# Product brief: six-axis robot arm for explosive atmospheres

**Who needs it and why**
- Paint and adhesive shops spray, dispense and move light parts in booths full of solvent vapour.
- They want a small, floor-standing, explosion-proof six-axis industrial robot arm, so that nobody has to stand in the booth.

**Work**
- Payload 5 kg, its centre up to 50 mm beyond the tool flange.
- Reach 650 mm from shoulder to wrist centre.
- Waist turns at least ±150°. The elbow folds at least 150° from straight in one direction, with the forearm free to roll.
- At least 200°/s on the three main axes and 270°/s on the wrist axes.
- Repeatability ±0.05 mm.

**Fits**
- Tool face: ISO 9409-1-31.5-4-M5.
- Pedestal: four M10 screws on 180 × 210 mm.
- Base with its fittings, without cables: within 300 × 300 mm.
- Mass at most 40 kg, for a two-person lift with straps.
- The drive cabinet stands outside the booth: 200 V AC, 1,200 W of motors in all.
- Two 6 bar air lines for the tool, brought at least as far as the elbow.

**Environment**
- Zone 1 gas, to the IEC 60079 series. IP65.
- Overspray, and wiping down with solvent. No electric cable may hang outside the moving arm.
- Axis positions survive power-off, with no re-zeroing after routine upkeep.

**Volume and cost**
- 400 a year.
- Works cost at most $7,000 without the cabinet. Tooling for all shaped parts at most $60,000.

**Maker**
- A mid-sized automation builder with its own machining, sheet metal, painting and assembly. Regular suppliers do moulding, forging, extrusion, all common kinds of casting, printing, gear cutting, rubber, electronics, plating and heat treatment.

## Design

## What the load asks

At full stretch the payload's centre is 650 + 80 + 50 = 780 mm from the shoulder, if I hold the flange to 80 mm from the wrist centre. That is 5 × 9.81 × 0.78 = 38 N m. The links add about 47 N m by my mass estimate, so the shoulder must hold 85 N m. About the wrist pitch axis the payload asks 5 × 9.81 × 0.13 = 6.4 N m.

The reach is split into a 305 mm lower arm and a forearm of 343 mm, set off by 40 mm: 305 + √(343² + 40²) = 650 mm.

## Keeping gas away from the motors

A flameproof housing must contain an explosion of about 10 bar. A lower-arm cover has some 46,000 mm², so that is 46 kN, or 4.2 kN on each of eleven M4 screws. Tightened to 2.5 N m, they clamp with about 3.1 kN. A housing kept above ambient pressure with clean air and made for 0.2 bar puts 84 N on each screw. I therefore purge the arm, which permits thin aluminium walls.

## Layout: room for the harness decides

| Question | Chosen | Loses | Why |
|---|---|---|---|
| Waist motor | beside the axis, 1:1 belt | solid-shaft motor on the axis | it would fill the bore that the 18 mm harness needs |
| Lower arm | two cheeks | one cheek | 130 N m from the waist would tilt one bearing; over a 149 mm span it is 870 N on each of two |
| Its shape | bent back 50 mm | straight | see below |
| Shoulder motor | flat, 80 mm long | standard, 118 mm | the long one would end 89 mm from the middle, outside the hollow spigot's end at 79 |
| Roll motor | hollow, on the axis | 40 mm motor beside the cable tube | 9 + 40 = 49 mm from the axis; the barrel has 41 mm inside |
| Flange motor | in the forearm, belt and mitre gears | behind the flange | flange at 132 mm or more, and 8.9 N m on a 7 N m pitch joint |

The bend serves the fold. At 150°, with the forearm rolled on edge, its cover passes 44 mm ahead of the arm's chord at the roof of the box that joins the cheeks. A straight arm 112 mm deep would have the box's front at 56 mm. Bent, it is at 10 mm.

The waist motor's axis is 65 mm from the waist's, so its outer face at 95 mm stays inside the drum's 98 mm wall. This keeps the base small.

## Six drives within 1,200 W

Strain wave reducers serve the repeatability without backlash adjustment, and each brings its crossed roller output bearing. Torques are in N m; motor torque is before losses.

| Axis | Needs | Motor × ratio | Joint rated / peak | Top speed, motor speed |
|---|---|---|---|---|
| J1 waist | acceleration only | 1.27 × 101 = 128 | 70 / 130 | 262.5°/s, 4,420 rpm |
| J2 shoulder | 85 | 1.27 × 120 = 152 | 85 / 160 | 240°/s, 4,800 rpm |
| J3 elbow | 35 | 0.64 × 100 = 64 | 44 / 70 | 300°/s, 5,000 rpm |
| J4 roll | 6.7 | 0.32 × 80 = 26 | 12 / 17 | 300°/s, 4,000 rpm |
| J5 pitch | 6.7 | 0.16 × 80 = 13 | 7 / 17 | 300°/s, 4,000 rpm |
| J6 flange | 2.5, load 50 mm off axis | 0.16 × 50 = 8 | 3.7 / 9 | 480°/s, 4,000 rpm |

The motors are 400, 400, 200, 100, 50 and 50 W, and run to 6,000 rpm. All have brakes; the shoulder's holds 1.5 × 120 = 180 N m.

For the waist, the stretched payload has 5 × 0.78² = 3.0 kg m², and the arm nearly doubles it. Peak torque then gives some 20 rad/s². I estimate 209 N m of tilt on the waist bearing, which carries 258.

Opposite the reducers of J2, J3 and J5 stand ball bearings with floating inner rings. In turret, elbow housing, forearm and wrist body, the two seats of such an axis are held in line within 0.04 mm. Eight M8 screws on a 44 mm circle carry the shoulder's peak: 160 / 0.022 / 8 = 0.9 kN of friction each. At 20 N m each clamps with 12.5 kN, so a friction coefficient of 0.073 is enough.

The mitre gears have up to 0.1 mm of backlash on a 10 mm pitch radius. Behind 50:1 that is 0.011° at the flange.

## Stops that bend

J1 to J3 have soft steel pins outside their working ranges. The waist's 13 mm neck yields at 13³/6 × 355 / 20 = 6.5 kN. The pin hardens to 9.3 kN, bends and is changed; the waist's dog bears 1.2 times that. The ears at J2 and J3 must still be worked out for 13 and 11.7 kN.

## Castings and the tooling limit

| Pieces | Material | Process |
|---|---|---|
| Base, turret, lower arm, support cheek, elbow, forearm, covers | aluminium A356 | sand cast, milled, painted |
| Waist collar, fork lid, wrist body, nose cap, motor flanges, trunnion, guide tubes | aluminium 6061-T6 | turned, most then drilled or milled |
| Elbow cap | aluminium 6061-T6 | milled from plate |
| Port plates, bottom plate, turret hatch, motor plates | mild steel S235 | laser cut |
| Gaskets | FKM sheet, 2 mm | knife cut |
| Harness clamps, liners | PA12 | printed from powder |
| Cross shaft, tool flange | 42CrMo4 | turned, then milled or drilled |
| Stop pins | S355 | turned, left soft |
| Battery board | FR4 | circuit board |

Nine casting shapes as die castings, at my rough $25,000 a die, would need $225,000 of tooling. Sand patterns suit 400 a year. They ask for 1° of draft, cored rooms, 2 mm of stock on machined faces and walls of 3.5 to 6 mm. Printed clamps and cut gaskets need no tools.

Motors, reducers, belts, pulleys, mitre gears, bearings, seals and fittings are bought. The motors of J3, J5 and J6 have short shafts, made to order.

## One harness through four moving joints

Power and signal cables enter at the back of the base, on terminal blocks 64 mm apart. Encoders and pressure switch are intrinsically safe and share no plug with 200 V. The harness rises through a 25 mm tube in the waist, leaves through the hollow shoulder spigot, runs under an arm cover, enters the elbow the same way and passes a 15.5 mm tube in J4. Clamps and ties keep the twist from the plugs. In-line connectors in the lower arm let the harness be changed in two parts.

Purge air goes to the far ends of the arm and flows back over the motors. A pressure switch opens the drives' contactors, and a relief valve lets out the 16 g/s of two burst tool-air tubes at 0.15 bar. The tool's air lines end at two unions on the elbow.

There are two backup cells. On the battery board, whose circuit isn't drawn here, each is to have its own diodes, so that either holds the encoder counts while the other is changed.

## Building and servicing it

1. Collar, turret with its waist reducer, then the waist motor from below.
2. Shoulder drive, lower arm with elbow reducer, elbow motor and belt, elbow, support cheek.
3. Roll drive and forearm, whose screws are reached through a hole in the fork.
4. Wrist body and reducers; the trunnion and its bearing are pressed in as a group.
5. Harness, wrist motors, belts, covers, leak test, zeroing with a 5 mm key.

Elbow and wrist motors come out under the covers. The waist motor comes out through the sole, so the arm is unbolted first. Shoulder and roll drives need the next link off.

## Against the brief

| Target | Verdict |
|---|---|
| 5 kg at 650 mm | not shown: my mass estimate asks for all of J2's 85 N m, and no rated torque is left at full stretch; the links must be weighed |
| Waist, elbow | met: ±170°; 166°, with free roll to 160° |
| Speeds | met: 240°/s or more; 300°/s or more |
| ±0.05 mm | to be tested |
| Tool face, pedestal | met: four M5 on 31.5 mm; four 12 mm holes for M10 on 180 × 210 mm |
| 300 × 300 mm | met: about 265 × 266 |
| 40 kg | met by estimate: 35 kg, to be weighed; the brackets for the straps aren't in the model yet |
| 200 V, 1,200 W | met: 1,200 W |
| Air to the elbow | met: two 4 mm tubes to two unions |
| No cable outside the moving arm | met: all run inside the castings |
| Positions kept | to be tested; the two cells are there for it. A new belt may sit a tooth off, so a way to lock both pulleys must be worked out |
| Zone 1, IP65, solvent | to be tested and certified; FKM swells in ketones and esters, so the buyer must name the solvents before the seals are settled |
| 400 a year | suits the processes; no line rate worked out |
| Cost, tooling | not costed; sand castings, laser-cut plates and printed clamps serve them, but quotes are needed before release |

I accept these trade-offs, except the two marked open:
- Open: the stretched pose is for holding or passing through, not for work at full acceleration. J5 then uses 6.7 of its 7 N m. The buyer must say if that will do; if not, J2 and J5 need stronger reducers.
- Beyond 160° or −103° at the elbow, the forearm may roll only within 3° of level. Over parts of the base the shoulder stops at 130°.
- J5 turns J6 through the mitre gears, and the controller takes that out.
- Open: a runaway at J3 may dent the elbow's stop ear, which needs a steel facing.
- Mitre gears need gauged shims.

design.py (build123d, millimetres) builds the pieces and their assembly, and ends with product, the parts list, where each made piece names the folder of its shop programs. Its other words: bodies: what moves as one, the first standing still; joins: how the copies of a body hold; joints: a tree, each at 0 in the pose drawn; after: joints that move first; flexible: thin and springy; couples: gears, screws, belts and cables; cables: drawn only; order: each copy with the way it comes from, and how far; show: about six seconds of the product at work; stands: false if it is held, hung or bolted down; mounted: what a wall, door or bench holds; in_place: wound, tied or threaded where it sits; yearly: how many are made in a year; spec: the ratings, loads, sizes and flows of such a product; drives: what moves each axis; tools: tool points with their payload; tolerances: datums, sizes and fits that matter, by piece. Part 1 of 5:

FILE: design.py
"""Six-axis explosion-proof robot arm: 5 kg at 650 mm, purged, with every drive and cable inside its castings."""

import math
from functools import cache
from itertools import accumulate
from typing import NamedTuple

from build123d import *


X, Y, Z = Vector(1, 0, 0), Vector(0, 1, 0), Vector(0, 0, 1)

# ---------------------------------------------------------------- axes and pose
SHOULDER_H, ARM_L, ELBOW_OFFSET, FOREARM_L, WRIST_L = 385, 305, 40, 343, 80
POSE = {"J1": 0, "J2": 30, "J3": 80, "J4": 126, "J5": -93, "J6": 0}  # from the arm stretched straight up
LIMITS = {"J1": (-170, 170), "J2": (-100, 135), "J3": (-119, 166), "J4": (-190, 190), "J5": (-120, 120), "J6": (-360, 360)}
# Folded past these angles of J3, the forearm lies close to the arm's box or the turret, and the controller keeps J4 within ROLL_BAND of 0 or 180
ROLL_ZONE, ROLL_BAND = (-103, 160), 3
# Past these angles of J1, the arm's lug and the elbow's hub swing over the base's far and rear boxes, and the controller keeps J2 at BASE_LEAN or under
BASE_ZONE, BASE_LEAN = (-150, 25), 130
PAYLOAD = 5  # kg, with its centre 50 mm beyond the flange at most; 3.5 kg at 100 mm

BASE = Location()
TURRET = Rot(0, 0, POSE["J1"])
ARM = TURRET * Pos(0, 0, SHOULDER_H) * Rot(0, POSE["J2"], 0)
ELBOW = ARM * Pos(0, 0, ARM_L) * Rot(0, POSE["J3"] - 90, 0)
FOREARM = ELBOW * Pos(0, 0, ELBOW_OFFSET) * Rot(POSE["J4"], 0, 0)
WRIST = FOREARM * Pos(FOREARM_L, 0, 0) * Rot(0, POSE["J5"], 0)
FLANGE = WRIST * Rot(POSE["J6"], 0, 0)
Z_TO = {"+X": Rot(0, 90, 0), "-X": Rot(0, -90, 0), "+Y": Rot(-90, 0, 0), "-Y": Rot(90, 0, 0), "-Z": Rot(180, 0, 0)}

# ---------------------------------------------------------------- shop standards
DRAFT, LEAD_IN = 1, 0.5  # degrees of draft; chamfer
FIT, WIDE_FIT, GRIP = 0.04, 0.12, 0.02  # play of a pilot, and of one over 100 mm; interference of a bearing's seat
PILOT_DEEP = 2.5  # of the seat of a reducer's output: 1.5 of it engages, past both lead-ins
STOCK, SPOT_FACE, BLEND = 2, 1.6, 4  # on castings: machining stock, under screw heads, radius of inside corners
SLOPE = math.tan(math.radians(DRAFT))
RUBBER, GASKET = 2, 1.6  # gaskets as cut and as squeezed
SHEET, PLATE, THICK_PLATE = 3.04, 4.76, 6.35  # 11 gauge, 3/16 and 1/4 inch
PITCH = {3: 0.5, 4: 0.7, 5: 0.8, 6: 1, 8: 1.25, 10: 1, 14: 1, 20: 1.5, 25: 1.5}  # from M10 they are fine
CLEARANCE = {3: 3.4, 4: 4.5, 5: 5.5, 6: 6.6, 8: 9}
HEAD = {3: 5.5, 4: 7, 5: 8.5, 6: 10, 8: 13}
KEY = {3: 2.5, 4: 3, 5: 4, 6: 5, 8: 6}
WASHER, WASHER_T = {6: 11, 8: 15}, 1.6
BITE_T = 0.5  # of the serrated washer that earths a cover through one of its screws
GROOVE_W, GROOVE_DEEP = 1.35, 0.75  # of an O-ring groove, in cords
EARTH_TAP, TERMINAL_T, TERMINAL_REACH, TERMINAL_H = 6.1, 0.8, 8, 10  # M4 earth points and their angled ring terminals


class Holes(NamedTuple):
    """Like holes, cut against `up` from each spot. Over each stands a counterbore, `head` across and `sink` high."""
    spots: list
    up: Vector
    d: float
    depth: float
    kind: str = "drill"  # or "tap" (blind), "tap through", "ream", "seat" (bored, with a lead-in), "pocket"
    head: float = 0
    sink: float = 0

    def shifted(self, by):
        return [p + self.up * by for p in self.spots]

    def reversed(self):
        """The same through holes, seen from their other end."""
        return Holes(self.shifted(-self.depth), -self.up, self.d, self.depth + self.sink, self.kind)


class Notch(NamedTuple):
    """A slot for the zeroing key in the face that looks along `up`. It runs from its round end out over the edge"""
    end: Vector
    out: Vector
    up: Vector
    length: float = 12
    depth: float = 2


class Pin(NamedTuple):
    """A stop of soft steel that bends at the root of its neck, and is then changed. The neck stands on z = 0"""
    shank: float
    shank_l: float
    neck: float
    length: float
    buffer: float  # across the polyurethane on its tip
    buffer_l: float


class Overrun(NamedTuple):
    """Where a pin stands in the lower arm, and the two ears that it meets on the next link"""
    pin: Pin
    radius: float
    lean: float
    root_y: float
    ear_y: float  # the ears' ends
    past: float  # degrees past each soft limit


PIN_ROOT, PIN_GRIP, BUFFER_GRIP = 2, 0.05, 0.4  # the radius at a neck's root; a pressed shank's interference; how far a buffer is stretched

# Across each joint lies a pair of notches. With J3 and J5 at 90 and the rest at 0, one key enters both, and the encoder's zero is set; at J6 it enters the flange's pin hole.
ZERO_KEY = 5


def leaning(angle):
    """The direction in a side view, `angle` from upright toward +x."""
    return Z.rotate(Axis.Y, angle)


def way(place, v):
    """The direction v of a frame, outside that frame."""
    return (place * Pos(v)).position - place.position


def laid(place, points, z=0):
    return [(place * Pos(u, v, z)).position for u, v in points]


def polar(circle, count, start=None):
    turns = [math.radians((180 / count if start is None else start) + 360 * k / count) for k in range(count)]
    return tuple((circle / 2 * math.cos(t), circle / 2 * math.sin(t)) for t in turns)


def corners(u, v):
    return [(u, v), (-u, v), (-u, -v), (u, -v)]


def at_y(y, points):
    return [Vector(x, y, z) for x, z in points]


def clear(spots, up, size, depth, sink=0):
    """Clearance holes for cap screws that bear on the spots."""
    return Holes(spots, up, CLEARANCE[size], depth, "drill", HEAD[size] + 1 if sink else 0, sink)


def seat(at, up, d, depth, kind="seat"):
    return Holes([Vector(at)], up, d, depth, kind)


# ---------------------------------------------------------------- bought drives
class Reducer(NamedTuple):
    """A strain wave unit with a crossed roller bearing. Its output face is z = 0, its input side up."""
    flange: float
    thick: float
    body: float
    length: float
    output: float
    race: float
    cup: float
    pilot: float
    rise: float
    bolts: tuple  # circle, count, thread
    output_bolts: tuple
    shaft: float  # the wave generator where it leaves the case
    bore: float  # through the output
    ring: tuple  # O-ring on the flange, inside its screws: bore, cord
    output_ring: tuple  # O-ring on the output, outside its screws
    proud: float = 3  # of the output over the case

    def flange_spots(self, place, z):
        return laid(place, polar(*self.bolts[:2]), z)

    def output_spots(self, place, z):
        return laid(place, polar(*self.output_bolts[:2]), z)


class Motor(NamedTuple):
    """An AC servo with brake and absolute encoder. Its mounting face is z = 0, its shaft up."""
    frame: float
    length: float
    stator: float
    cap: float
    pilot: float
    bolts: tuple
    thread: int
    shaft: float
    shaft_l: float
    sockets: tuple  # for power and for the encoder: behind the face, on the -x side
    relief: float = 11  # of the corners, for the screws
    flange: float = 7
    pilot_h: float = 2.5


class Key(NamedTuple):
    """A parallel key to DIN 6885 A, on the +x side of its shaft."""
    width: float
    deep: float  # in the shaft
    length: float


class Pulley(NamedTuple):
    """A flanged HTD pulley with a keyway. Its track stands on z = 0, its hub under it."""
    pitch: float
    teeth: int
    bore: float
    width: float
    flange_t: float
    key: Key
    hub: float = 0  # across; a pulley without one is counterbored for an end screw
    flanges: int = 2  # one pulley of each pair has no outer flange, and the belt slips on there

    @property
    def pitch_d(self):
        return self.pitch * self.teeth / math.pi

    @property
    def rim_r(self):
        return self.pitch_d / 2 - HTD[self.pitch]["under"]

    @property
    def flange_r(self):
        return round(self.rim_r + 2)


HTD = {3: dict(under=0.38, groove=1.9, deep=1.3, tip=0.25, belt=6, back=1.2), 5: dict(under=0.57, groove=3.2, deep=2.2, tip=0.45, belt=9, back=1.7)}
FLAT = 0.5  # on the shafts of the mitre gears
BIG_KEY, SMALL_KEY, MOTOR_KEY_Z, HUB_L, HUB_SCREW = Key(5, 3, 20), Key(2, 1.2, 6), 3.5, 8, (4, 6)
SHOULDER_D, END_BORE, END_WASHER, END_SCREW = 10, (12, 2.7), (3.2, 11, 1), (3, 6)  # a wrist pulley is screwed against its shaft's shoulder
UNIT = {
    1: Reducer(110, 10, 94, 46, 85, 13, 62, 60, 4, (102, 12, 4), (54, 10, 6), 38, 38.1, (80, 2), (64, 2)),  # its rollers run on 85 mm, and bear 258 N m
    2: Reducer(107, 10, 86, 46, 73, 15, 62, 60, 4, (96, 10, 5), (44, 8, 8), 26, 10, (80, 2), (64, 2)),
    3: Reducer(93, 10, 72, 38, 58, 13, 50, 56, 5, (82, 8, 5), (32, 8, 6), 14, 0, (64, 2), (46, 2)),
    4: Reducer(79, 8, 63, 37, 49, 11, 43, 40, 2, (71, 8, 4), (30, 8, 4), 31, 21.1, (58, 1.5), (40, 1.5)),
    5: Reducer(55, 6, 40, 18, 31, 7, 34, 32, 3, (49, 6, 3), (21, 10, 3), 8, 0, (), (26, 1)),
    6: Reducer(55, 6, 40, 18, 31, 7, 34, 32, 3, (49, 6, 3), (14, 6, 3), 8, 8, (38, 1.5), (), 1.5),
}
J5_CASE_RING, J5_CASE_RING_Z, J6_PILOT_DEEP = (37.5, 1.5), 9, 3  # J5 is sealed on its body; the bore of J6 is blind
J2_HUB_FLOOR = 3  # the J2 cam is screwed against the shaft's end
J4_SLEEVE, J4_HUB_FLOOR, J4_KEY_Z = (19, 21), 2, 7  # the J4 cam slides off its key; its sleeve runs on through the output's seal, and keeps the grease in the cup
RATIO = {1: 100, 2: 120, 3: 100, 4: 80, 5: 80, 6: 50}
MOTOR_400 = Motor(60, 118, 60, 54, 50, polar(70, 4), 5, 14, 30, (45, 70))
FLAT_D, FLAT_BODY, FLAT_CAP, FLAT_L, FLAT_SOCKETS = 78, 60, 44, 80, (34, 73)  # the flat 400 W motor of J2, with the same pilot, bolt circle and shaft; it leaves the spigot to the harness
MOTOR_200 = Motor(60, 100, 45, 54, 50, polar(70, 4), 5, 14, 25, (25, 87))  # this and the next are ordered with short shafts, which end under the covers
MOTOR_50 = Motor(40, 79, 45, 38, 30, polar(46, 2, 45), 4, 8, 12, (28, 69), 8.2, 5)
HOLLOW_D, HOLLOW_L, HOLLOW_PILOT, HOLLOW_SHAFT, HOLLOW_BORE, HOLLOW_SHAFT_L = 56, 66, 36, 25, 20, 17  # the 100 W motor of J4
HOLLOW_BOLTS, HOLLOW_SOCKET, TUBE_BUSH = polar(49, 4), 19.5, (18.1, 20, 6)  # the bush in its back carries the guide tube's free end
POWER_PLUG, POWER_STEM, BUS_PLUG, BUS_STEM, STEM_L = (14, 18, 10), (9, 13), (10, 10, 8), 8, 5  # six contacts in each, 4.3 apart in the first
J1_BORE, J1_SHAFT_L, J1_GREASE_R, J3_SHAFT_L, J6_SHAFT_L, J6_SNOUT = 29, 55, 35, 27.5, 45, (23.8, 31)
J1_DRIVEN, J1_DRIVER = Pulley(5, 35, 38, 10.5, 1.5, BIG_KEY, 54), Pulley(5, 35, 14, 10.5, 1.5, BIG_KEY, 30, 1)
J3_PULLEY, WRIST_PULLEY = Pulley(5, 20, 14, 10.5, 1.5, BIG_KEY, 30), Pulley(3, 30, 8, 7, 1.25, SMALL_KEY)
J3_DRIVEN, WRIST_DRIVEN = J3_PULLEY._replace(flanges=1), WRIST_PULLEY._replace(flanges=1)
BELT_L = {1: 305, 3: 435, 5: 486, 6: 363}
CENTRES = {j: (BELT_L[j] - p.pitch * p.teeth) / 2 for j, p in ((1, J1_DRIVER), (3, J3_PULLEY), (5, WRIST_PULLEY), (6, WRIST_PULLEY))}
ARM_BEARING, ARM_SEAL, SEAL_TRACK = (80, 100, 10), (80, 100, 7), (80, 80.6, 8)  # bore, outside, width
WRIST_BEARING, WRIST_SEAL, CROSS_BEARING = (45, 55, 6), (45, 52, 4), (8, 16, 5)
MITRE_TEETH, MITRE_MODULE, MITRE_BACK, MITRE_HUB, MITRE_TOE, MITRE_SCREW_Z = 20, 1, 20, 16, 0.68, 16
# Each gear's shoulder is gauged from the other's axis, and a shim of 0.1 to 1, in steps of 0.05, brings its back to MITRE_BACK: 0.04 to 0.1 of backlash
MITRE_SHIM = (8, 14, 0.5)
MITRE_SHOULDER = MITRE_BACK + MITRE_SHIM[2]
# The mitre gears run in the reducers' grease, which fills a third of their room in the wrist body

# ---------------------------------------------------------------- harness
LINE = {"J1": 6, "J2": 6, "J3": 6, "J4": 5, "J5": 5, "J6": 5, "bus": 5, "arm bus": 5, "wrist bus": 5, "purge": 6, "purge 5": 4, "purge 6": 4, "air 1": 4, "air 2": 4}  # diameters
SHOULDER_LINES = ("J3", "air 1", "J4", "bus", "J5", "J6", "air 2", "purge")
WAIST_LINES = ("air 2", "bus", "air 1", "J2", "J3", "J4", "J5", "J6")  # in a ring round the purge tube
J2_LINES = ("J2", "bus", "arm bus")  # on the J2 motor: its own lead, and the bus to it and from it
PARTED_LINES = ("J4", "bus", "J5", "J6")  # the harness parts in the lower arm
ELBOW_LINES = ("air 1", "air 2", "J4", "bus", "J5", "J6", "purge 5", "purge 6")
TIED_LINES = ("air 1", "air 2", "J4", "purge 6", "J5", "J6", "purge 5", "wrist bus", "bus")  # under the J4 motor
LINE_GAP, SQUEEZE, TIE_W, TIE_T = 1.2, 0.4, 4.8, 1.2  # clamps and ties press each line by SQUEEZE
TUBE_CLIP, MANIFOLD, MANIFOLD_SCREW, MANIFOLD_PORTS = (4, 6, 6.5), (18, 30, 10), (5, -8), 4.5  # a clip's bore, width and the reach of its tab
INLINE, INLINE_L, INLINE_STEM, INLINE_PITCH = (10, 8.5), (16, 10), (8, 6.5, 7), 11.5  # an in-line connector passes both guide tubes: its section, and the lengths of socket and plug
INLINE_WAIST, INLINE_PLAY = (3, 0.7), 0.3  # the grooves across a socket, in which its clamp grips: width and depth
BUNDLE_D, BUSH_WALL, BUSH_SKIRT = 18, 2.5, 4.5  # the nine lines in the waist; wall and skirt of the rounded bushes on the guide tubes' mouths


def lanes(lines):
    """The middles of lines that lie side by side."""
    edges = [0, *accumulate(LINE[name] + LINE_GAP for name in lines)]
    return {name: (near + far - edges[-1]) / 2 for name, near, far in zip(lines, edges, edges[1:])}


def in_bundle(name):
    """Where a line lies in the round clamp under the J1 tube, and on its way up the tube."""
    if name not in WAIST_LINES:
        return 0, 0
    turn = 2 * math.pi * lanes(WAIST_LINES)[name] / sum(LINE[other] + LINE_GAP for other in WAIST_LINES)
    r = (BUNDLE_D - LINE[name] + SQUEEZE) / 2
    return r * math.cos(turn), r * math.sin(turn)


def round_motor(d, lines, name, share=0.5):
    """Where a line lies on the +x side of a motor of diameter d: its middle, or its crown with share = 1."""
    return X.rotate(Axis.Z, math.degrees(lanes(lines)[name] / (d / 2 + 2))) * (d / 2 + (LINE[name] - SQUEEZE) * share)


# ---------------------------------------------------------------- base
class Port(NamedTuple):
    """A box on the base's drum and the plate that shuts it. `place` is the middle of its face, x level, z outward."""
    place: Location
    reach: float
    width: float
    height: float
    across: int  # screws in a row
    upright: int

    @property
    def bolts(self):
        u, v = self.width / 2 - PORT_EDGE, self.height / 2 - PORT_EDGE
        rows = [(u * (2 * k / (self.across - 1) - 1), s * v) for k in range(self.across) for s in (1, -1)]
        return rows + [(s * u, v * (2 * k / (self.upright - 1) - 1)) for k in range(1, self.upright - 1) for s in (1, -1)]


def port(out, reach, width, z0, z1, across, upright):
    return Port(Plane(out * reach + Z * (z0 + z1) / 2, Z.cross(out), out).location, reach, width, z1 - z0, across, upright)


FOOT_W, FOOT_L, FOOT_T, FOOT_R, FOOT_EDGE, FOOT_BOLTS = 214, 250, 18, 14, 2.5, corners(90, 105)
FOOT_DOWELS = [(0, 112), (0, -112)]
FOOT_PAD = (56, 14, 3)  # on the near edge: width, height, rise
DRUM_R, DRUM_H, DRUM_EDGE, PORT_R, PORT_EDGE = 104, 196, 9, 8, 7
BASE_WALL, DRUM_ROOF, PORT_RIM, PORT_RIM_T = 6, 14, 14, 12
NEAR, FAR, REAR = port(-Y, 118, 144, 33, 173, 3, 4), port(Y, 131, 144, 62, 178, 3, 3), port(-X, 130, 136, 28, 182, 3, 3)
PORTS = (NEAR, FAR, REAR)
PAD_X, PAD_W, PAD_H, PAD_SET_BACK = 52, 16, 4, 2  # on the side boxes, for the lifting brackets
PADS = {box: [box.place.position + Vector(s * PAD_X, 0, box.height / 2 + PAD_H) for s in (1, -1)] for box in (NEAR, FAR)}
SOLE_D, SOLE_RECESS, SOLE_LEDGE, SOLE_OPENING, SOLE_BOLTS = 190, 8, 19, 160, polar(176, 8)
COLLAR_D, COLLAR_T, COLLAR_PILOT, COLLAR_PILOT_H, COLLAR_BOLTS, COLLAR_SINK = 184, 12, 144, 4, polar(168, 8), 6.5
COLLAR_RING, COLLAR_BOSS, COLLAR_EARTH = (150, 2), (9, 7, 5), (-20, 52)  # the bosses keep the screws' holes blind
COLLAR_DOWEL, DOWEL_L, J1_ZERO_AT = (84, 0), 16, -17  # the dowel lets the collar go on one way only
# The waist's stop is a post that bends on a lever of 20, from its root to the dog's lower edge. Its neck yields at 6.5 kN and hardens to 9.3;
# it takes the 64 J of a runaway, rotor included, and the drive's peak torque in 10 mm. The dog bears 1.2 times that force
STOP_POST, STOP_R, STOP_BOSS, STOP_SINK, STOP_SCREW = Pin(20, 22, 13, 42, 16, 24), 106, 36, 4, (5, 8)
STOP_SOCKET = STOP_SINK + STOP_POST.shank_l
J1_Z = DRUM_H + COLLAR_T - PILOT_DEEP
J1_AT = Pos(0, 0, J1_Z)
SPACER_KEY, SPACER_L, SPACER_STUD, J1_SLOTS, J1_BELT_Z = 8, 40, 8, [(s * 41, y) for s in (1, -1) for y in (-17, -50)], 160
J1_PLATE_Z = DRUM_H - COLLAR_PILOT_H - SPACER_L - THICK_PLATE
J1_MOTOR_AT = Pos(0, -CENTRES[1], J1_PLATE_Z) * Rot(0, 0, -90)
J1_PLATE, J1_PLATE_NOTCH, SLOT_TRAVEL = (100, -7, -98), 34, 4  # width, far and near edge; the belt passes between notch and pulley
J1_TUBE, J1_TUBE_Z, TUBE_COLLAR_H, TUBE_GRIP = (28, 25, 42), (144, 272), 2, 0.002  # outside, bore, collar; the grip in diameters
# Under the tube a split clamp on two standoffs holds the harness on the axis
WAIST_SPACER_L, WAIST_SPACERS, WAIST_JAW, WAIST_SLIT, WAIST_BOLT_Y = 60, [(38, 24), (-38, 24)], (14, 39, 12), 0.6, 14
NUT_POCKET = (7.3, 3.2)  # across flats and depth, for an M4 nut or a head
WAIST_CLAMP_AT = Pos(0, 0, DRUM_H - COLLAR_PILOT_H - WAIST_SPACER_L - WAIST_JAW[2] / 2)

BASE_TOP = {
    "pilot": seat((0, 0, DRUM_H), Z, COLLAR_PILOT, DRUM_ROOF),
    "collar": Holes(laid(BASE, COLLAR_BOLTS, DRUM_H), Z, 6, 12, "tap"),
    "stop": seat((-STOP_R, 0, DRUM_H), Z, STOP_POST.shank, STOP_SOCKET),
    "dowel": Holes(laid(BASE, [COLLAR_DOWEL], DRUM_H), Z, 6, 10, "ream"),
}
STOP_SCREW_HOLE = Holes([Vector(-STOP_R - STOP_BOSS / 2, 0, DRUM_H - STOP_SINK - 4)], -X, STOP_SCREW[0], (STOP_BOSS - STOP_POST.shank) / 2 + 0.5, "tap through")
BASE_UNDER = {
    "recess": seat((0, 0, 0), -Z, SOLE_D + 2, SOLE_RECESS, "pocket"),
    "sole": Holes(laid(BASE, SOLE_BOLTS, SOLE_RECESS), -Z, 4, 6.5, "tap"),
    "floor": Holes(laid(BASE, FOOT_BOLTS), -Z, 12, FOOT_T),
    "dowels": Holes(laid(BASE, FOOT_DOWELS), -Z, 6, 10, "ream"),
}
PAD_HOLES = {box: Holes([p - way(box.place, Z) * PAD_W / 2 + Z * 0.5 for p in tops], Z, 5, 8.5, "tap") for box, tops in PADS.items()}
PORT_HOLES = [Holes(laid(p.place, p.bolts), way(p.place, Z), 4, 6.8, "tap") for p in PORTS]

# The collar and the other turned or cut pieces are drawn about their own z axis.
COLLAR_HOLES = {
    "rim": clear(laid(BASE, COLLAR_BOLTS, COLLAR_T - COLLAR_SINK), Z, 6, COLLAR_T - COLLAR_SINK, COLLAR_SINK),
    "unit": clear(UNIT[1].output_spots(BASE, -COLLAR_PILOT_H), -Z, 6, COLLAR_PILOT_H + J1_Z - DRUM_H),
    "spacers": Holes(laid(BASE, J1_SLOTS + WAIST_SPACERS, -COLLAR_PILOT_H), -Z, 5, SPACER_STUD + 1.3, "tap"),
    "dowel": Holes(laid(BASE, [COLLAR_DOWEL]), -Z, 6.1, 8.5, "ream"),
    "earth": Holes(laid(BASE, [COLLAR_EARTH], -COLLAR_PILOT_H), -Z, 4, EARTH_TAP, "tap"),
}
J1_ZERO = X.rotate(Axis.Z, J1_ZERO_AT)
COLLAR_ZERO = Notch(J1_ZERO * (COLLAR_D / 2 - 3) + Z * COLLAR_T, J1_ZERO, Z, 4)
# What hangs on the plates stands on tapped weld studs, so that no screw pierces them.
STUD = {3: (5, 16, 7.5), 4: (6, 12, 6), 5: (7.1, 25, 9)}  # by thread: outside, length, depth of the thread
# On the connector plate. The intrinsically safe circuits have their own gland, and their own block 64 from the power block
POWER_AT, SIGNAL_AT, POWER_D, SIGNAL_D, AIR_V, PURGE_U, TOOL_AIR_U = (31, -42), (-4, -30), 16, 9, -4, 44, 14
SWITCH_AT, EARTH_AT, BOND_AT, BOND_POST, BOND_LUG = (-42, -32), (0, 6), (-24, 46), (14, 10), (10, 5, 18, 1.2)  # the lug's eye, neck, length and thickness
RELIEF_AT, RELIEF_BORE = (22, 40), 18  # the relief valve breathes through the gap behind the power block
BLOCK_AT, BLOCK_SIZE, BLOCK_FLOOR, BLOCK_GAP = (0, 37), (102, 42, 30), 4, STUD[5][1]  # two tiers of 16 poles at 5, between two screws
SAFE_AT, SAFE_SIZE, SAFE_FLOOR, SAFE_GAP = (-22, -54), (58, 12, 14), 2, STUD[3][1]  # 12 poles at 3.5
BLOCK_STUDS, SAFE_STUDS = ([(u + s * reach, v) for s in (1, -1)] for (u, v), reach in ((BLOCK_AT, 45), (SAFE_AT, 25)))
PURGE_UNION, AIR_UNION = (17, 5, 14, 22), (13, 4, 10, 12)  # key, height of the hexagon, thread, length under it
BOARD_SIZE, BOARD_T, BOARD_BOLTS, BOARD_V, BOARD_GAP = (76, 40), 1.6, corners(33, 15), 20, STUD[3][1]
BOARD_CORNER, BOARD_CELL_PLUGS, BOARD_OUT_PLUG = 2, [(-22, -4), (22, -4)], (0, 13)
CELL_D, CELL_L, CELL_AT, CLIP_W, CLIP_T, CLIP_TAB = 14.5, 50, [(-27, -16), (27, -16)], 10, 1, 14

# ---------------------------------------------------------------- turret
SKIRT_Z, TURRET_WALL, HEAD_R, HEAD_W = DRUM_H + COLLAR_T + 2, 6, 59, 60
TURRET_ROWS = [  # height, middle in x, half depth, half width, fullness
    (200, 0, 94, 94, 2), (215, 0, 94, 94, 2), (230, 0, 93, 93, 2), (245, 0, 89, 87.5, 2), (260, -1, 81, 78, 2), (275, -2, 73, 68.5, 2.1), (290, -3.5, 67.5, 62, 2.3),
    (305, -3.5, 63, 59, 2.5), (320, -3, 60, 57.5, 2.7), (335, -2, 57.5, 57, 2.9), (350, -1, 55.5, 56.5, 3), (365, 0, 54.5, 56, 3), (380, 0, 54, 55.5, 3)]
BULGE_AT, BULGE_R, BULGE_TOP, BULGE_EDGE, BULGE_PLUG = (-4, -48), 44, 283, 22, Vector(0, -89, 258)
DOG, DOG_REACH, DOG_BLEND, DOG_BACKING = (20, 24, 2), 112, 6, (48, 80)  # behind the dog the skirt is thicker: so wide, from this radius
DOG_Z = SKIRT_Z + 2 + DOG[1] / 2
HATCH_X, HATCH_Y, HATCH_Z, HATCH_SIZE, HATCH_RIM, HATCH_BOLTS = -63, -22, SHOULDER_H + 4, (74, 56), 9, corners(31, 22)  # at the back of the head, over the J2 plugs
HATCH_AT = Plane((HATCH_X, HATCH_Y, HATCH_Z), -Y, -X).location
HATCH_EARTH, EARTH_LUG = (-21, 12, -7), (4.5, 8)  # on a lug in the hatch's corner: its radius and thickness
# Just past the soft limits of J2 and J3, a buffered pin in the arm meets an ear on the turret or on the elbow, and bends. With rotor, gravity and the drive's peak torque,
# that of J2 takes 53 J in 6 degrees at 9 to 13 kN, and that of J3 takes 28 J in 2.5 degrees at 8 to 11.7 kN, before the links can meet
OVERRUN = {"J2": Overrun(Pin(22, 25, 14, 27, 16, 12), 71, -14, 62, 42, 0.4), "J3": Overrun(Pin(22, 17, 12, 20.5, 13.5, 9), 65, 110, 72, 57.5, 0.3)}
OVERRUN_BOSS, DRIFT_D, EAR_T, EAR_REACH, J3_OVERTRAVEL = (38, 90), 8, (20, 28), 6, 3.3  # the J2 pin's boss; the hole that drives a pin out; an ear at its tip and at its foot
TURRET_SEAT_Z, TURRET_FLOOR = J1_Z + UNIT[1].length, 15
SPIGOT_D, SPIGOT_BORE, SPIGOT_END = ARM_BEARING[0], 72, 79
J2_Y, J2_FLANGE_T, J2_RING_T, J2_PASS, J2_SEAT_RING, J2_TIE_Y, J2_TIE_LEAN = 84, 9, 18, 80, (84, 1.5), -24, 215
J2_AT = Pos(0, J2_Y, 0) * Z_TO["-Y"]
HEAD_AT = Pos(0, 0, SHOULDER_H)
J2_SEAT_Y = J2_Y - UNIT[2].length - J2_FLANGE_T
J2_MOTOR_AT = Pos(0, J2_SEAT_Y, 0) * Z_TO["+Y"]
TURRET_UNDER = {
    "flange": seat((0, 0, TURRET_SEAT_Z - STOCK), -Z, UNIT[1].flange + 3, STOCK, "pocket"),
    "pilot": seat((0, 0, TURRET_SEAT_Z), -Z, UNIT[1].pilot, UNIT[1].rise + 0.2),
    "collar": seat((0, 0, TURRET_SEAT_Z + UNIT[1].rise), -Z, J1_TUBE[2] + 1, TUBE_COLLAR_H + 0.2, "pocket"),
    "tube": seat((0, 0, TURRET_SEAT_Z + UNIT[1].rise + TUBE_COLLAR_H + 0.2), -Z, J1_TUBE[0], TURRET_FLOOR - UNIT[1].rise - TUBE_COLLAR_H - 0.2),
    "unit": Holes(UNIT[1].flange_spots(J1_AT, UNIT[1].length), -Z, 4, 11.1, "tap"),
    "grease": Holes([Vector(0, -J1_GREASE_R, TURRET_SEAT_Z)], -Z, 4, BULGE_PLUG.Z - TURRET_SEAT_Z),
}
TURRET_FAR = {
    "unit": seat((0, HEAD_W, SHOULDER_H), Y, UNIT[2].flange, HEAD_W - J2_SEAT_Y),
    "motor": seat((0, J2_SEAT_Y, SHOULDER_H), Y, J2_PASS, J2_RING_T, "pocket"),
    "screws": Holes(UNIT[2].flange_spots(HEAD_AT * J2_AT, J2_Y - J2_SEAT_Y), Y, 5, 12.5, "tap"),
}
TURRET_NEAR = {"plug": Holes([BULGE_PLUG], -Y, 10, 8, "tap", 16, 4), "grease": Holes([BULGE_PLUG], -Y, 6, 2.5 - BULGE_PLUG.Y - J1_GREASE_R)}  # the grease way to the J1 reducer
TURRET_BACK = {"hatch": Holes(laid(HATCH_AT, HATCH_BOLTS), -X, 4, 7, "tap"),
               "earth": Holes([(HATCH_AT * Pos(HATCH_EARTH)).position], -X, 4, EARTH_LUG[1], "tap through", 12, SPOT_FACE)}
J2_ZERO = leaning(60)
TURRET_ZERO = {"J1": Notch(J1_ZERO * 83 + Z * SKIRT_Z, J1_ZERO, -Z, depth=12), "J2": Notch(J2_ZERO * 50 + Vector(0, HEAD_W, SHOULDER_H), J2_ZERO, Y)}
J2_FLANGE_HOLES = {
    "unit": clear(UNIT[2].flange_spots(BASE, J2_FLANGE_T), Z, 5, J2_FLANGE_T),
    "motor": clear(laid(BASE, MOTOR_400.bolts, J2_FLANGE_T - 4.3), Z, 4, J2_FLANGE_T - 4.3, 4.3),
}

# ---------------------------------------------------------------- lower arm
ARM_R, ARM_BEND, CHEEK_IN, CHEEK_OUT, CHEEK_FLOOR, CHEEK_RIM = 56, 50, 62, 92, 6, 6
ARM_HUB_R, TRAY_CORNER = 53, 8
ARC_R = (ARM_L**2 / 4 + ARM_BEND**2) / (2 * ARM_BEND)
COVER_H, COVER_WALL, COVER_EDGE, COVER_SEAT, COVER_BOSS, COVER_INSET, RIM_BOSS = 16, 4, 13, 6, 6.5, 0.5, 5.5
BOX_Z, BOX_WALL, BOX_R, BOX_FOLD, BOX_END, BOX_WINDOW = (103, 190), 5, 10, 76, 12, (-51, 142, 56, 42)
BOX_WINDOW_R = 20  # the window's corners leave a land inside the O-ring's groove
BOX_HEEL = (-83, 40)  # from this x the floor rises at this angle, clear of the turret when J2 overruns
BOX_BOLTS, BOX_DOWELS = [(-6, 118), (-10, 177), (-85, 123), (-89, 143)], [(-47, 114), (-39, 176)]
BOX_CORD, BOX_CORD_INSET, ARM_EARTH = 1.5, 5.5, (-78, 105)  # the O-ring round the box's end
LUG, LUG_R, LUG_Y = [(12, 243), (66, 254), (87, 281), (74, 308), (40, 312)], 12, (CHEEK_IN, 91)  # it carries the J3 stop
TAB, TAB_R, TAB_Y, BOX_BLEND = [(20, 40), (46, 50), (46, 64), (10, 80)], 5, (CHEEK_IN, 74), 9  # on the far cheek, before the shoulder


def on_arm(angle, offset=0):
    """A point of the arm's side: `angle` along its arc from the middle, `offset` toward its hollow front."""
    r, t = ARC_R - offset, math.radians(angle)
    return ARC_R - ARM_BEND - r * math.cos(t), ARM_L / 2 + r * math.sin(t)


BOLT_OFFSET = 49
ARM_BOLTS = [
    *(on_arm(a, BOLT_OFFSET) for a in (-36, -13, 10, 33)), *(on_arm(a, -BOLT_OFFSET) for a in (-27, -11, 5, 22)),
    *((BOLT_OFFSET * math.cos(math.radians(a)), z + BOLT_OFFSET * math.sin(math.radians(a))) for z, a in ((ARM_L, 42), (ARM_L, 120), (0, 255)))]
J3_Y, J3_BOSS_Y, J3_MOTOR_X, J3_MOTOR_Y, J3_BELT_Y = 38, 90, -33.5, 77, 91.5
J3_MOTOR_Z = ARM_L - math.sqrt(CENTRES[3] ** 2 - J3_MOTOR_X**2)
J3_AT = Pos(0, J3_Y, 0) * Z_TO["+Y"]
TOP_AT = Pos(0, 0, ARM_L)
J3_MOTOR_AT = Pos(J3_MOTOR_X, J3_MOTOR_Y, J3_MOTOR_Z) * Z_TO["+Y"]
J3_PLATE, J3_PLATE_X, J3_SEAT, J3_PAD, J3_WINDOW = (66, 98), -38, 64, (60, 14), (80, 64)  # the motor's seat stands forward on the plate, under the box's slope
J3_SLOTS = [(u + J3_PLATE_X - J3_MOTOR_X, v) for u, v in corners(22, 40)]
ARM_CLIPS = [Vector(-46, CHEEK_OUT, 0), Vector(-46, J3_BOSS_Y, ARM_L)]  # for the purge tubes
PIN_AT = {j: leaning(OVERRUN[j].lean) * OVERRUN[j].radius + Vector(0, CHEEK_IN, z) for j, z in (("J2", 0), ("J3", ARM_L))}
J3_SEAT_Y = J3_Y + UNIT[3].length
ARM_INSIDE = {
    "J2 body": seat((0, CHEEK_IN, 0), -Y, UNIT[2].body + 2, J2_Y - PILOT_DEEP - CHEEK_IN, "pocket"),
    "J2 pilot": seat((0, J2_Y - PILOT_DEEP, 0), -Y, UNIT[2].output, PILOT_DEEP),
    "J3 flange": seat((0, CHEEK_IN, ARM_L), -Y, UNIT[3].flange + 1, J3_SEAT_Y - CHEEK_IN, "pocket"),
    "J3 pilot": seat((0, J3_SEAT_Y, ARM_L), -Y, UNIT[3].pilot, J3_BOSS_Y - J3_SEAT_Y),
    "J3": Holes(UNIT[3].flange_spots(TOP_AT * J3_AT, UNIT[3].length), -Y, 5, 9.2, "tap"),
    **{f"{j} pin": seat(PIN_AT[j], -Y, o.pin.shank, o.root_y + o.pin.shank_l - CHEEK_IN) for j, o in OVERRUN.items()},
    "drifts": Holes(list(PIN_AT.values()), -Y, DRIFT_D, CHEEK_OUT - CHEEK_IN),
    "box": Holes(at_y(-CHEEK_IN, BOX_BOLTS), -Y, 6, BOX_END, "tap through"),
    "dowels": Holes(at_y(-CHEEK_IN, BOX_DOWELS), -Y, 6, BOX_END, "ream through"),
}
ARM_OUTSIDE = {
    "cover": Holes(at_y(CHEEK_OUT, ARM_BOLTS), Y, 4, 7.5, "tap"),
    "J2": clear(UNIT[2].output_spots(J2_AT, J2_Y - CHEEK_OUT), Y, 8, CHEEK_OUT - J2_Y),
    "plate": Holes(laid(J3_MOTOR_AT, J3_SLOTS), Y, 5, 8.9, "tap"),
    **{f"clip {k}": Holes([spot], Y, 3, 7, "tap") for k, spot in enumerate(ARM_CLIPS, 1)},
}
ARM_ZERO = [Notch(J2_ZERO * 50 + Y * CHEEK_IN, J2_ZERO, -Y), Notch(Vector(0, CHEEK_IN, ARM_L + 44), Z, -Y)]
BEARING_BOSS_Y, BEARING_SHOULDER, CLAMP_PAD_Y, CLAMP_ANGLES, CLAMP_SIZE, CLAMP_SPAN = 83, 92, 74, (-15, 16), (72, 12, 14), 60
MANIFOLD_AT = Pos(-15, -CLAMP_PAD_Y, 147) * Z_TO["-Y"]
CLAMPS_AT = [Pos(on_arm(a)[0], -CLAMP_PAD_Y, on_arm(a)[1]) * Rot(0, a, 0) * Z_TO["-Y"] for a in CLAMP_ANGLES]
CLAMP_BOLTS = [(-CLAMP_SPAN / 2, 0), (CLAMP_SPAN / 2, 0)]
BANK_ANGLE, BANK_SET_BACK, BANK_SIZE, BANK_BOLTS = 5, 7, (66, 12, 14), [(-28, 0), (28, 0)]  # the clamp of the in-line connectors
BANK_AT = Pos(at_y(-CLAMP_PAD_Y, [on_arm(BANK_ANGLE, -BANK_SET_BACK)])[0]) * Rot(0, BANK_ANGLE, 0) * Z_TO["-Y"]
BANK_LANES = {name: (k - (len(PARTED_LINES) - 1) / 2) * INLINE_PITCH for k, name in enumerate(PARTED_LINES)}
# The liners at shoulder and elbow turn with the arm. Each covers the rim of a spigot, and rounds the way through it
LINER_THROAT, LINER_BEND, LINER_T, LINER_D, LINER_PILOT_H, LINER_PLAY = 48, 14, 2.5, 98, 3, 0.3
LINER_AT, LINER_BOLTS = Pos(0, -BEARING_BOSS_Y, 0) * Z_TO["-Y"], [(p.X, p.Z) for p in (leaning(a) * 55 for a in (-58, 6))]
ELBOW_LINER_AT, ELBOW_LINER_BOLTS = TOP_AT * LINER_AT, [(x, -z) for x, z in LINER_BOLTS]
SUPPORT_INSIDE = {
    "seats": Holes(at_y(-CHEEK_IN, [(0, 0), (0, ARM_L)]), Y, ARM_BEARING[1] - 2 * GRIP, SPIGOT_END - CHEEK_IN, "seat"),
    "shoulders": Holes(at_y(-SPIGOT_END, [(0, 0), (0, ARM_L)]), Y, BEARING_SHOULDER, BEARING_BOSS_Y - SPIGOT_END, "pocket"),
    "dowels": Holes(at_y(-CHEEK_IN, BOX_DOWELS), Y, 6, CHEEK_FLOOR, "ream through"),
}
SUPPORT_OUTSIDE = {
    "cover": Holes(at_y(-CHEEK_OUT, ARM_BOLTS), -Y, 4, 7.5, "tap"),
    "box": clear(at_y(SPOT_FACE - CHEEK_IN - CHEEK_FLOOR, BOX_BOLTS), -Y, 6, CHEEK_FLOOR - SPOT_FACE, SPOT_FACE),
    "clamps": Holes([*(p for at in CLAMPS_AT for p in laid(at, CLAMP_BOLTS)), *laid(BANK_AT, BANK_BOLTS)], -Y, 4, 7.2, "tap"),
    "liners": Holes([*laid(LINER_AT, LINER_BOLTS), *laid(ELBOW_LINER_AT, ELBOW_LINER_BOLTS)], -Y, 3, 6.5, "tap"),
    "earth": Holes(at_y(-CLAMP_PAD_Y, [ARM_EARTH]), -Y, 4, EARTH_TAP, "tap"),
    "manifold": Holes(laid(MANIFOLD_AT, [MANIFOLD_SCREW]), -Y, 4, 7.2, "tap"),
}
COVER_Y = CHEEK_OUT + GASKET
COVER_HOLES = {s: clear(at_y(s * (COVER_Y + COVER_SEAT), ARM_BOLTS), Y * s, 4, COVER_SEAT, COVER_H - COVER_SEAT) for s in (1, -1)}

# ---------------------------------------------------------------- elbow
HUB_R, ELBOW_WALL, BARREL, BARREL_Z, BAND, BAND_X = 56, 5, (92, 98, 28), 42, (100, 104, 31), (38, 62)
BACK_TILT, BACK_REACH, BACK_RIM, CAP_SIZE, CAP_V, CAP_T, CAP_EDGE, CAP_OPENING = 15, 53, 12, (90, 90, 27), 34, 6, 3, (72, 72, 27)
BACK_AT = Rot(0, BACK_TILT, 0) * Plane((-BACK_REACH, 0, CAP_V), -Y, -X).location
CAP_BOLTS, CAP_DISH, CAP_BOSS = corners(32.5, 32.5), 3, 6
J3_WEB, J3_BOSS_R, J3_SPOT_D, J4_X, J4_FLANGE_T, J4_RING_T = 7, 46, 46, 87, 6, 14
J4_PASS, J4_MOTOR_ROOM, J4_SEAT_RING = 58, 63, (61, 1.5)
J4_AT = Pos(J4_X, 0, 0) * Z_TO["-X"]
BARREL_AT = Pos(0, 0, ELBOW_OFFSET)
J4_SEAT_X = J4_X - UNIT[4].length - J4_FLANGE_T
J4_MOTOR_AT = Pos(J4_SEAT_X, 0, 0) * Z_TO["+X"]
J4_TUBE, J4_TUBE_X, TONGUE_L = (18, 15.5, 23), (-27, 107), 11  # its end in the forearm is a half shell, which the harness is tied to
ELBOW_TIE_AT = BARREL_AT * Pos(7, 0, 0) * Rot(-12, 0, 0) * Z_TO["+X"]  # ahead of J3's axis, so that the lines come to it along that axis
BARREL_TOP, AIR_PAD, AIR_PORTS = BARREL_Z + BARREL[1] / 2, (44, 20, 2), [(-10, 0), (12, 0)]
ELBOW_FAR = {
    "body": seat((0, HEAD_W, 0), Y, UNIT[3].body + 2, HEAD_W - J3_Y - PILOT_DEEP, "pocket"),
    "pilot": seat((0, J3_Y + PILOT_DEEP, 0), Y, UNIT[3].output, PILOT_DEEP),
}
ELBOW_NEAR = {
    "unit": clear(UNIT[3].output_spots(J3_AT, -J3_WEB), -Y, 6, J3_WEB),
    "earth": Holes([Y * (J3_Y - J3_WEB)], -Y, 4, J3_WEB, "tap through"),
    "spot face": seat(Y * (J3_Y - J3_WEB - SPOT_FACE), -Y, J3_SPOT_D, SPOT_FACE, "pocket"),
}
ELBOW_FRONT = {
    "unit": seat((BAND_X[1], 0, ELBOW_OFFSET), X, UNIT[4].flange, BAND_X[1] - J4_SEAT_X),
    "motor": seat((J4_SEAT_X, 0, ELBOW_OFFSET), X, J4_PASS, J4_RING_T, "pocket"),
    "screws": Holes(UNIT[4].flange_spots(BARREL_AT * J4_AT, J4_X - J4_SEAT_X), X, 4, 8, "tap"),
}
ELBOW_BACK = {"cap": Holes(laid(BACK_AT, CAP_BOLTS), way(BACK_AT, Z), 4, 7.5, "tap")}
ELBOW_ZERO = {"J3": Notch(Vector(0, HEAD_W, 49), Z, Y, 9), "J4": Notch(Vector(BAND_X[1], 0, ELBOW_OFFSET - 36), -Z, X, 15)}
ELBOW_TOP = {  # two unions for the tool's air, and a plugged blind hole for a hose bracket
    "air": Holes(laid(BASE, AIR_PORTS, BARREL_TOP + AIR_PAD[2]), Z, AIR_UNION[2], AIR_PAD[2] + ELBOW_WALL + 0.5, "tap through"),
    "bracket": Holes([Vector(53, 0, BARREL_Z + BAND[1] / 2)], Z, 5, 7.5, "tap"),
}
CAP_HOLES = clear(laid(BASE, CAP_BOLTS, CAP_T - 2), Z, 4, CAP_T - 2, 2)
J4_FLANGE_HOLES = {
    "unit": clear(UNIT[4].flange_spots(BASE, J4_FLANGE_T), Z, 4, J4_FLANGE_T),
    "motor": clear(laid(BASE, HOLLOW_BOLTS, J4_FLANGE_T - 3.3), Z, 3, J4_FLANGE_T - 3.3, 3.3),
}

# ---------------------------------------------------------------- forearm
BLADE_R, BLADE_X, BLADE_CROWN, BLADE_CORNER, BLADE_W, FOREARM_WALL = 36, 100, 12, 15, 39, 4.5
NECK_D, NECK_X, NECK_TAPER, J4_WEB = 76, BAND_X[1] + 1.5, (92, 108, 62), 7
FORK_X, FORK_W, FORK_R, FORK_WALL, FORK_POCKET = 236.5, 28, 6, 7.5, (243, 305, 50, 6)
FORK_HOLE, FORK_LID, FORK_RING, FORK_BOLTS = 38.5, (49.6, 3, 5.5), (35.5, 1.5), [p for p in polar(44, 6, 30) if abs(p[1]) < 20]  # the lid's size, thickness and spigot
FORK_SEAT_X = FORK_X - SPOT_FACE
FORK_LID_AT = Pos(FORK_SEAT_X, 0, 0) * Z_TO["+X"]
LEDGE_T, WINDOW_X, WINDOW_H, FOREARM_EARTH = 10, (109, 229), 44, (183, -27)
LID_H, LID_WALL, LID_EDGE, LID_SEAT, LID_BOSS, LID_NOTCH, LID_BOLT_R = 18.5, 3.5, 13, 13, 6.5, 7, 32
LID_POST = (3.3, 7)  # the screws' heads stand proud of the rounded edge, on posts of this radius and height
LID_ROWS = [(120 + 79 * k, s * LID_BOLT_R) for k in range(3) for s in (1, -1)]
LID_NOSE = [(FOREARM_L + LID_BOLT_R * math.cos(math.radians(a)), LID_BOLT_R * math.sin(math.radians(a))) for a in (-60, 0, 60)]
LID_BOLTS = LID_ROWS + LID_NOSE
LID_Y = BLADE_W + GASKET
LID_HOLES = clear(at_y(LID_Y + LID_SEAT, LID_BOLTS), Y, 3, LID_SEAT)
J5_Y, WRIST_BELT_Y, WRIST_PLATE, WRIST_EAR, WRIST_SLOTS = 22, 45.75, (44, 44), 4.5, [(u - 5.5, v) for u, v in corners(15.5, 26)]
WRIST_SHOULDER_Y, WRIST_SHAFT_Y, WRIST_CLIP = WRIST_BELT_Y - WRIST_PULLEY.flange_t, BLADE_W + MOTOR_50.shaft_l, (310, 26)
J5_AT = Pos(0, J5_Y, 0) * Z_TO["+Y"]

TIP_AT = Pos(FOREARM_L, 0, 0)
WRIST_MOTOR_AT = {  # the sockets of both face the gap of 21.5 between them, and no plug stands behind another
    5: Pos(FOREARM_L - CENTRES[5], BLADE_W, 0) * Z_TO["+Y"] * Rot(0, 0, 180), 6: Pos(FOREARM_L - CENTRES[6], -BLADE_W, 0) * Z_TO["-Y"]}
J5_SEAT_Y = J5_Y + UNIT[5].length - UNIT[5].thick
FOREARM_BACK = {
    "body": seat((NECK_X, 0, 0), -X, UNIT[4].body + 1, J4_X - PILOT_DEEP - NECK_X, "pocket"),
    "pilot": seat((J4_X - PILOT_DEEP, 0, 0), -X, UNIT[4].output, PILOT_DEEP),
    "collar": seat((J4_X, 0, 0), -X, J4_TUBE[2] + 0.5, TUBE_COLLAR_H + 0.1, "pocket"),
    "tube": Holes([Vector(J4_X, 0, 0)], -X, J4_TUBE[0], J4_WEB, "ream through"),
    "unit": clear(UNIT[4].output_spots(J4_AT, 0), -X, 4, J4_WEB),
}
FOREARM_FRONT = {  # the way in for the J4 output screws and their driver, 300 long
    "lid": seat((FORK_X + 1, 0, 0), X, FORK_LID[0] + 0.4, SPOT_FACE + 1, "pocket"),
    "fork": seat((FORK_SEAT_X, 0, 0), X, FORK_HOLE, FORK_WALL - SPOT_FACE),
    "screws": Holes(laid(FORK_LID_AT, FORK_BOLTS), X, 3, FORK_WALL - SPOT_FACE, "tap through"),
    "spot face": seat((J4_X + J4_WEB + SPOT_FACE, 0, 0), X, FORK_HOLE - 0.5, SPOT_FACE, "pocket"),
}
FORK_LID_HOLES = clear(laid(BASE, FORK_BOLTS, FORK_LID[1]), Z, 3, FORK_LID[1])
FOREARM_ZERO = {"J4": Notch(Vector(NECK_X, 0, -29), -Z, -X), "J5": Notch(Vector(FOREARM_L + BLADE_R, FORK_W + 5, 0), -Y, X, 6, 1.2)}
FOREARM_SIDE = {
    1: {"flange": seat((FOREARM_L, BLADE_W, 0), Y, UNIT[5].flange + 0.6, BLADE_W - J5_SEAT_Y, "pocket"),
        "pilot": seat((FOREARM_L, J5_SEAT_Y, 0), Y, UNIT[5].body, J5_SEAT_Y - FORK_W),
        "unit": Holes(UNIT[5].flange_spots(TIP_AT * J5_AT, J5_SEAT_Y - J5_Y), Y, 3, J5_SEAT_Y - FORK_W, "tap through"),
        "lid": Holes(at_y(BLADE_W, LID_BOLTS), Y, 3, 6.2, "tap"),
        "earth": Holes(at_y(BLADE_W, [FOREARM_EARTH]), Y, 4, EARTH_TAP, "tap"),
        "clip": Holes(at_y(BLADE_W, [WRIST_CLIP]), Y, 3, 7, "tap"),
        "plate": Holes(laid(WRIST_MOTOR_AT[5], WRIST_SLOTS), Y, 3, 6, "tap")},
    -1: {"bearing": seat((FOREARM_L, -BLADE_W, 0), -Y, WRIST_BEARING[1] - GRIP, WRIST_BEARING[2]),
         "seal": seat((FOREARM_L, WRIST_BEARING[2] - BLADE_W, 0), -Y, WRIST_SEAL[1], BLADE_W - WRIST_BEARING[2] - FORK_W),
         "lid": Holes(at_y(-BLADE_W, LID_BOLTS), -Y, 3, 6.2, "tap"),
         "clip": Holes(at_y(-BLADE_W, [(WRIST_CLIP[0], -WRIST_CLIP[1])]), -Y, 3, 7, "tap"),
         "plate": Holes(laid(WRIST_MOTOR_AT[6], WRIST_SLOTS), -Y, 3, 6, "tap")},
}

# ---------------------------------------------------------------- wrist
KNUCKLE, NOSE_D, FLANGE_T, J5_WEB, WRIST_BORE, SNOUT_BORE = 26, 60, 9, 5, 29, 24
J6_X = WRIST_L - FLANGE_T
J6_AT = Pos(J6_X, 0, 0) * Z_TO["-X"]
NOSE_X = J6_X - UNIT[6].length
WRIST_SKIN = [(38, -KNUCKLE), (38, 10), (25.5, 35), (25.5, 38), (NOSE_D / 2, 49), (NOSE_D / 2, NOSE_X)]  # radius, x
TRUNNION_BOLTS, TRUNNION_L, TRUNNION_PILOT, TRUNNION_LIP, TRUNNION_RING = polar(35, 4), 15, 4.5, (48, 1.5), (40, 1)  # the lip leaves the bearing 0.5 of float
TRACK_D, TRACK_L = WRIST_SEAL[0] - 0.05, 6.5  # the seal's track on the trunnion, which passes the bearing's inner ring with its coat on
TRUNNION_AT = Pos(0, -KNUCKLE, 0) * Z_TO["-Y"]
CROSS_END, CROSS_COLLAR, CROSS_SHIM = (8, WRIST_SHAFT_Y), 10.5, (8.1, 10.5)
WRIST_FRONT = {"unit": Holes(UNIT[6].flange_spots(J6_AT, UNIT[6].length), X, 3, 6, "tap")}
WRIST_SIDE = {
    1: {"body": seat((0, KNUCKLE, 0), Y, UNIT[5].body + 2, KNUCKLE - J5_Y - PILOT_DEEP, "pocket"), "pilot": seat((0, J5_Y + PILOT_DEEP, 0), Y, UNIT[5].output, PILOT_DEEP),
        "unit": clear(UNIT[5].output_spots(J5_AT, 0), Y, 3, J5_WEB)},
    -1: {"bore": seat((0, -KNUCKLE, 0), -Y, WRIST_BORE, KNUCKLE + J5_Y - J5_WEB), "trunnion": Holes(laid(TRUNNION_AT, TRUNNION_BOLTS), -Y, 3, 6, "tap")},
}
TRUNNION_HOLES = clear(laid(BASE, TRUNNION_BOLTS, TRUNNION_L - 4), Z, 3, TRUNNION_L - 4, 4)
NOSE_CAP_L, NOSE_CAP_SINK, NOSE_SEAM = 18, 3, 0.2
NOSE_CAP_HOLES = clear(UNIT[6].flange_spots(BASE, NOSE_CAP_L - NOSE_CAP_SINK), Z, 3, NOSE_CAP_L - NOSE_CAP_SINK - UNIT[6].thick, NOSE_CAP_SINK)
WRIST_ZERO, NOSE_ZERO = Notch(Vector(0, KNUCKLE, 18), Z, Y, 9, 1.4), Notch(Vector(17.5, 0, NOSE_CAP_L), X, Z, 13)
# The tool face is ISO 9409-1-31.5-4-M5.
FLANGE_D, FLANGE_RECESS, FLANGE_CIRCLE, FLANGE_SPIGOT = 40, (20, 7), 31.5, 2.8
FLANGE_HOLES = {
    "tool": Holes(laid(BASE, polar(FLANGE_CIRCLE, 4), FLANGE_T), Z, 5, FLANGE_T, "tap through"),
    "pin": Holes([Vector(FLANGE_CIRCLE / 2, 0, FLANGE_T)], Z, 5, FLANGE_T, "ream through"),
    "unit": clear(UNIT[6].output_spots(BASE, FLANGE_T - FLANGE_RECESS[1]), Z, 3, FLANGE_T - FLANGE_RECESS[1]),
}


# ================================================================ features that many pieces share
def chamfered(points):
    """A profile of (radius, z) corners; a third number chamfers that corner."""
    out = []
    for k, (r, z, *c) in enumerate(points):
        for near in (points[k - 1], points[(k + 1) % len(points)]) if c else ():
            run = math.dist((r, z), near[:2])
            out.append((r + (near[0] - r) * c[0] / run, z + (near[1] - z) * c[0] / run))
        if not c:
            out.append((r, z))
    return out


def turned(profile):
    with BuildPart() as part:
        with BuildSketch(Plane.XZ):
            Polygon(*chamfered(profile), align=None)
        revolve(axis=Axis.Z)
    return part.part


def sleeve(bore, outside, z0, z1, edge=0):
    c = (edge,) if edge else ()
    return [(bore / 2, z0), (outside / 2, z0, *c), (outside / 2, z1, *c), (bore / 2, z1)]


def drilled_depth(holes):
    return holes.depth + (2 * PITCH[holes.d] if holes.kind == "tap" else 0)


def cut_holes(*sets):
    """Takes the holes out of the part being built."""
    for h in sets:
        r, over = h.d / 2, 0.2
        mouth = [(0, h.sink + over), (h.head / 2, h.sink + over), (h.head / 2, 0), (r, 0)] if h.head else [(0, 0), (r, 0)]
        if h.kind == "seat":
            mouth = [(0, 0), (r + LEAD_IN, 0), (r, -LEAD_IN)]
        core = [(r - PITCH[h.d] / 2, -h.depth), (r - PITCH[h.d] / 2, -drilled_depth(h))] if h.kind == "tap" else []
        tool = turned([*mouth, (r, -h.depth), *core, (0, -drilled_depth(h))])
        add([Plane(p, z_dir=h.up).location * tool for p in h.spots], mode=Mode.SUBTRACT)


def cut_notches(*notches):
    """Takes the zeroing key's slots out of the part being built."""
    for n in notches:
        with BuildSketch(mode=Mode.PRIVATE) as slot:
            SlotCenterToCenter(n.length, ZERO_KEY)
        add(Plane(n.end + n.out * n.length / 2 - n.up * n.depth, n.out, n.up).location * flat_piece(slot.sketch, n.depth), mode=Mode.SUBTRACT)


def groove(ring, z, into):
    """The four corners, outward, of a face groove for an O-ring (bore, cord)."""
    middle, half, floor = (ring[0] + ring[1]) / 2, ring[1] * GROOVE_W / 2, z + into * ring[1] * GROOVE_DEEP
    return [(middle - half, z), (middle - half, floor), (middle + half, floor), (middle + half, z)]


def cut_groove(ring, place):
    """Takes an O-ring's groove out of the face at `place`, whose z points out of the metal."""
    add(place * turned(groove(ring, 0, -1)), mode=Mode.SUBTRACT)


def rounded(width, height, radius, at=(0, 0)):
    with BuildSketch() as shape:
        with Locations(at):
            RectangleRounded(width, height, radius)
    return shape.sketch


def disc(d, at=(0, 0)):
    with BuildSketch() as shape:
        with Locations(at):
            Circle(d / 2)
    return shape.sketch


def across(sketch, y0, y1, draft=0):
    """A sketch in (x, z), drawn from y0 to y1 and narrowing by the draft on its way."""
    face = (Plane.XZ.offset(-y0) * sketch).face()
    if face.normal_at().Y * (y1 - y0) < 0:
        face = -face
    return Solid.extrude_taper(face, Y * (y1 - y0), draft) if draft else Solid.extrude(face, Y * (y1 - y0))


def along(sketch, x0, x1):
    """A sketch in (y, z), drawn from x0 to x1."""
    return Solid.extrude((Plane.YZ.offset(x0) * sketch).face(), X * (x1 - x0))


def parted_section(width, height, radius, z):
    """A rounded rectangle in (y, z), whose top and bottom lean from the parting at y = 0."""
    with BuildSketch() as shape:
        with Locations((0, z)):
            points = corners(width / 2, (height - width * SLOPE) / 2)
            Polygon(points[0], (0, height / 2), *points[1:3], (0, -height / 2), points[3], align=None)
        fillet([v for v in shape.vertices() if abs(v.X) > 1], radius)
    return shape.sketch


def cornered(points, radius):
    with BuildSketch() as shape:
        Polygon(*points, align=None)
        fillet(shape.vertices(), radius)
    return shape.sketch


def stop_ears(joint, turn, hub_r, hub_z, y0):
    """The two ears that a joint's buffered pin meets, from y0 outward. `turn` gives the pin's lean at an angle of the joint."""
    o, (low, high) = OVERRUN[joint], LIMITS[joint]
    ends, face = sorted((turn(low - o.past), turn(high + o.past))), o.pin.buffer / 2 - (o.ear_y - 2 - y0) * SLOPE
    foot, root, tip, ears = o.radius - 24, hub_r - y0 * SLOPE - 0.3, o.radius + EAR_REACH, []
    for lean, side in zip(ends, (-1, 1)):
        with BuildSketch(mode=Mode.PRIVATE) as ear:
            Polygon((foot, face), (tip, face), (tip - 4, face + EAR_T[0]), (foot, face + EAR_T[1]), align=None)
            fillet(ear.vertices().filter_by_position(Axis.X, root, tip), 3)
            throat = o.radius - 1.5 - root  # the blend from the hub ends just under the pin
            with Locations((foot, face - throat + 2)):
                Rectangle(root + throat - foot, throat - 2, align=Align.MIN)
            with Locations((root + throat, face - throat)):
                Circle(throat, mode=Mode.SUBTRACT)
        ears.append(across(Pos(0, hub_z) * Rot(0, 0, 90 - lean) * (ear.sketch if side < 0 else ear.sketch.mirror(Plane.XZ)), y0, o.ear_y, DRAFT))
    return ears


def pin_profile(pin, fit):
    r = (pin.shank + fit) / 2
    return [(0, -pin.shank_l), (r, -pin.shank_l, 1), (r, 0, 0.3), (pin.neck / 2, 0), (pin.neck / 2, pin.length, 1), (0, pin.length)]


def stop_pin(pin, fit):
    with BuildPart() as part:
        add(turned(pin_profile(pin, fit)))
        fillet(part.edges().filter_by(GeomType.CIRCLE).filter_by_position(Axis.Z, -0.1, 0.1).sort_by(SortBy.RADIUS)[0], PIN_ROOT)
    return part.part


def bosses(points, r, y0, y1, draft=2 * DRAFT):
    """Round bosses that rise from y0 to y1, where their radius is r."""
    foot = r + abs(y1 - y0) * math.tan(math.radians(draft))
    return [Solid.make_cone(foot, r, abs(y1 - y0), Plane(p, z_dir=Y * (y1 - y0))) for p in at_y(y0, points)]


def flat_piece(sketch, thickness, *holes):
    with BuildPart() as part:
        extrude(sketch, amount=thickness, dir=Z)
        cut_holes(*holes)
    return part.part


def gasket(sketch):
    """At its free thickness, about the gap from z = 0 to GASKET that squeezes it."""
    with BuildPart() as part:
        extrude(Pos(0, 0, GASKET / 2) * sketch, amount=RUBBER / 2, both=True)
    return part.part
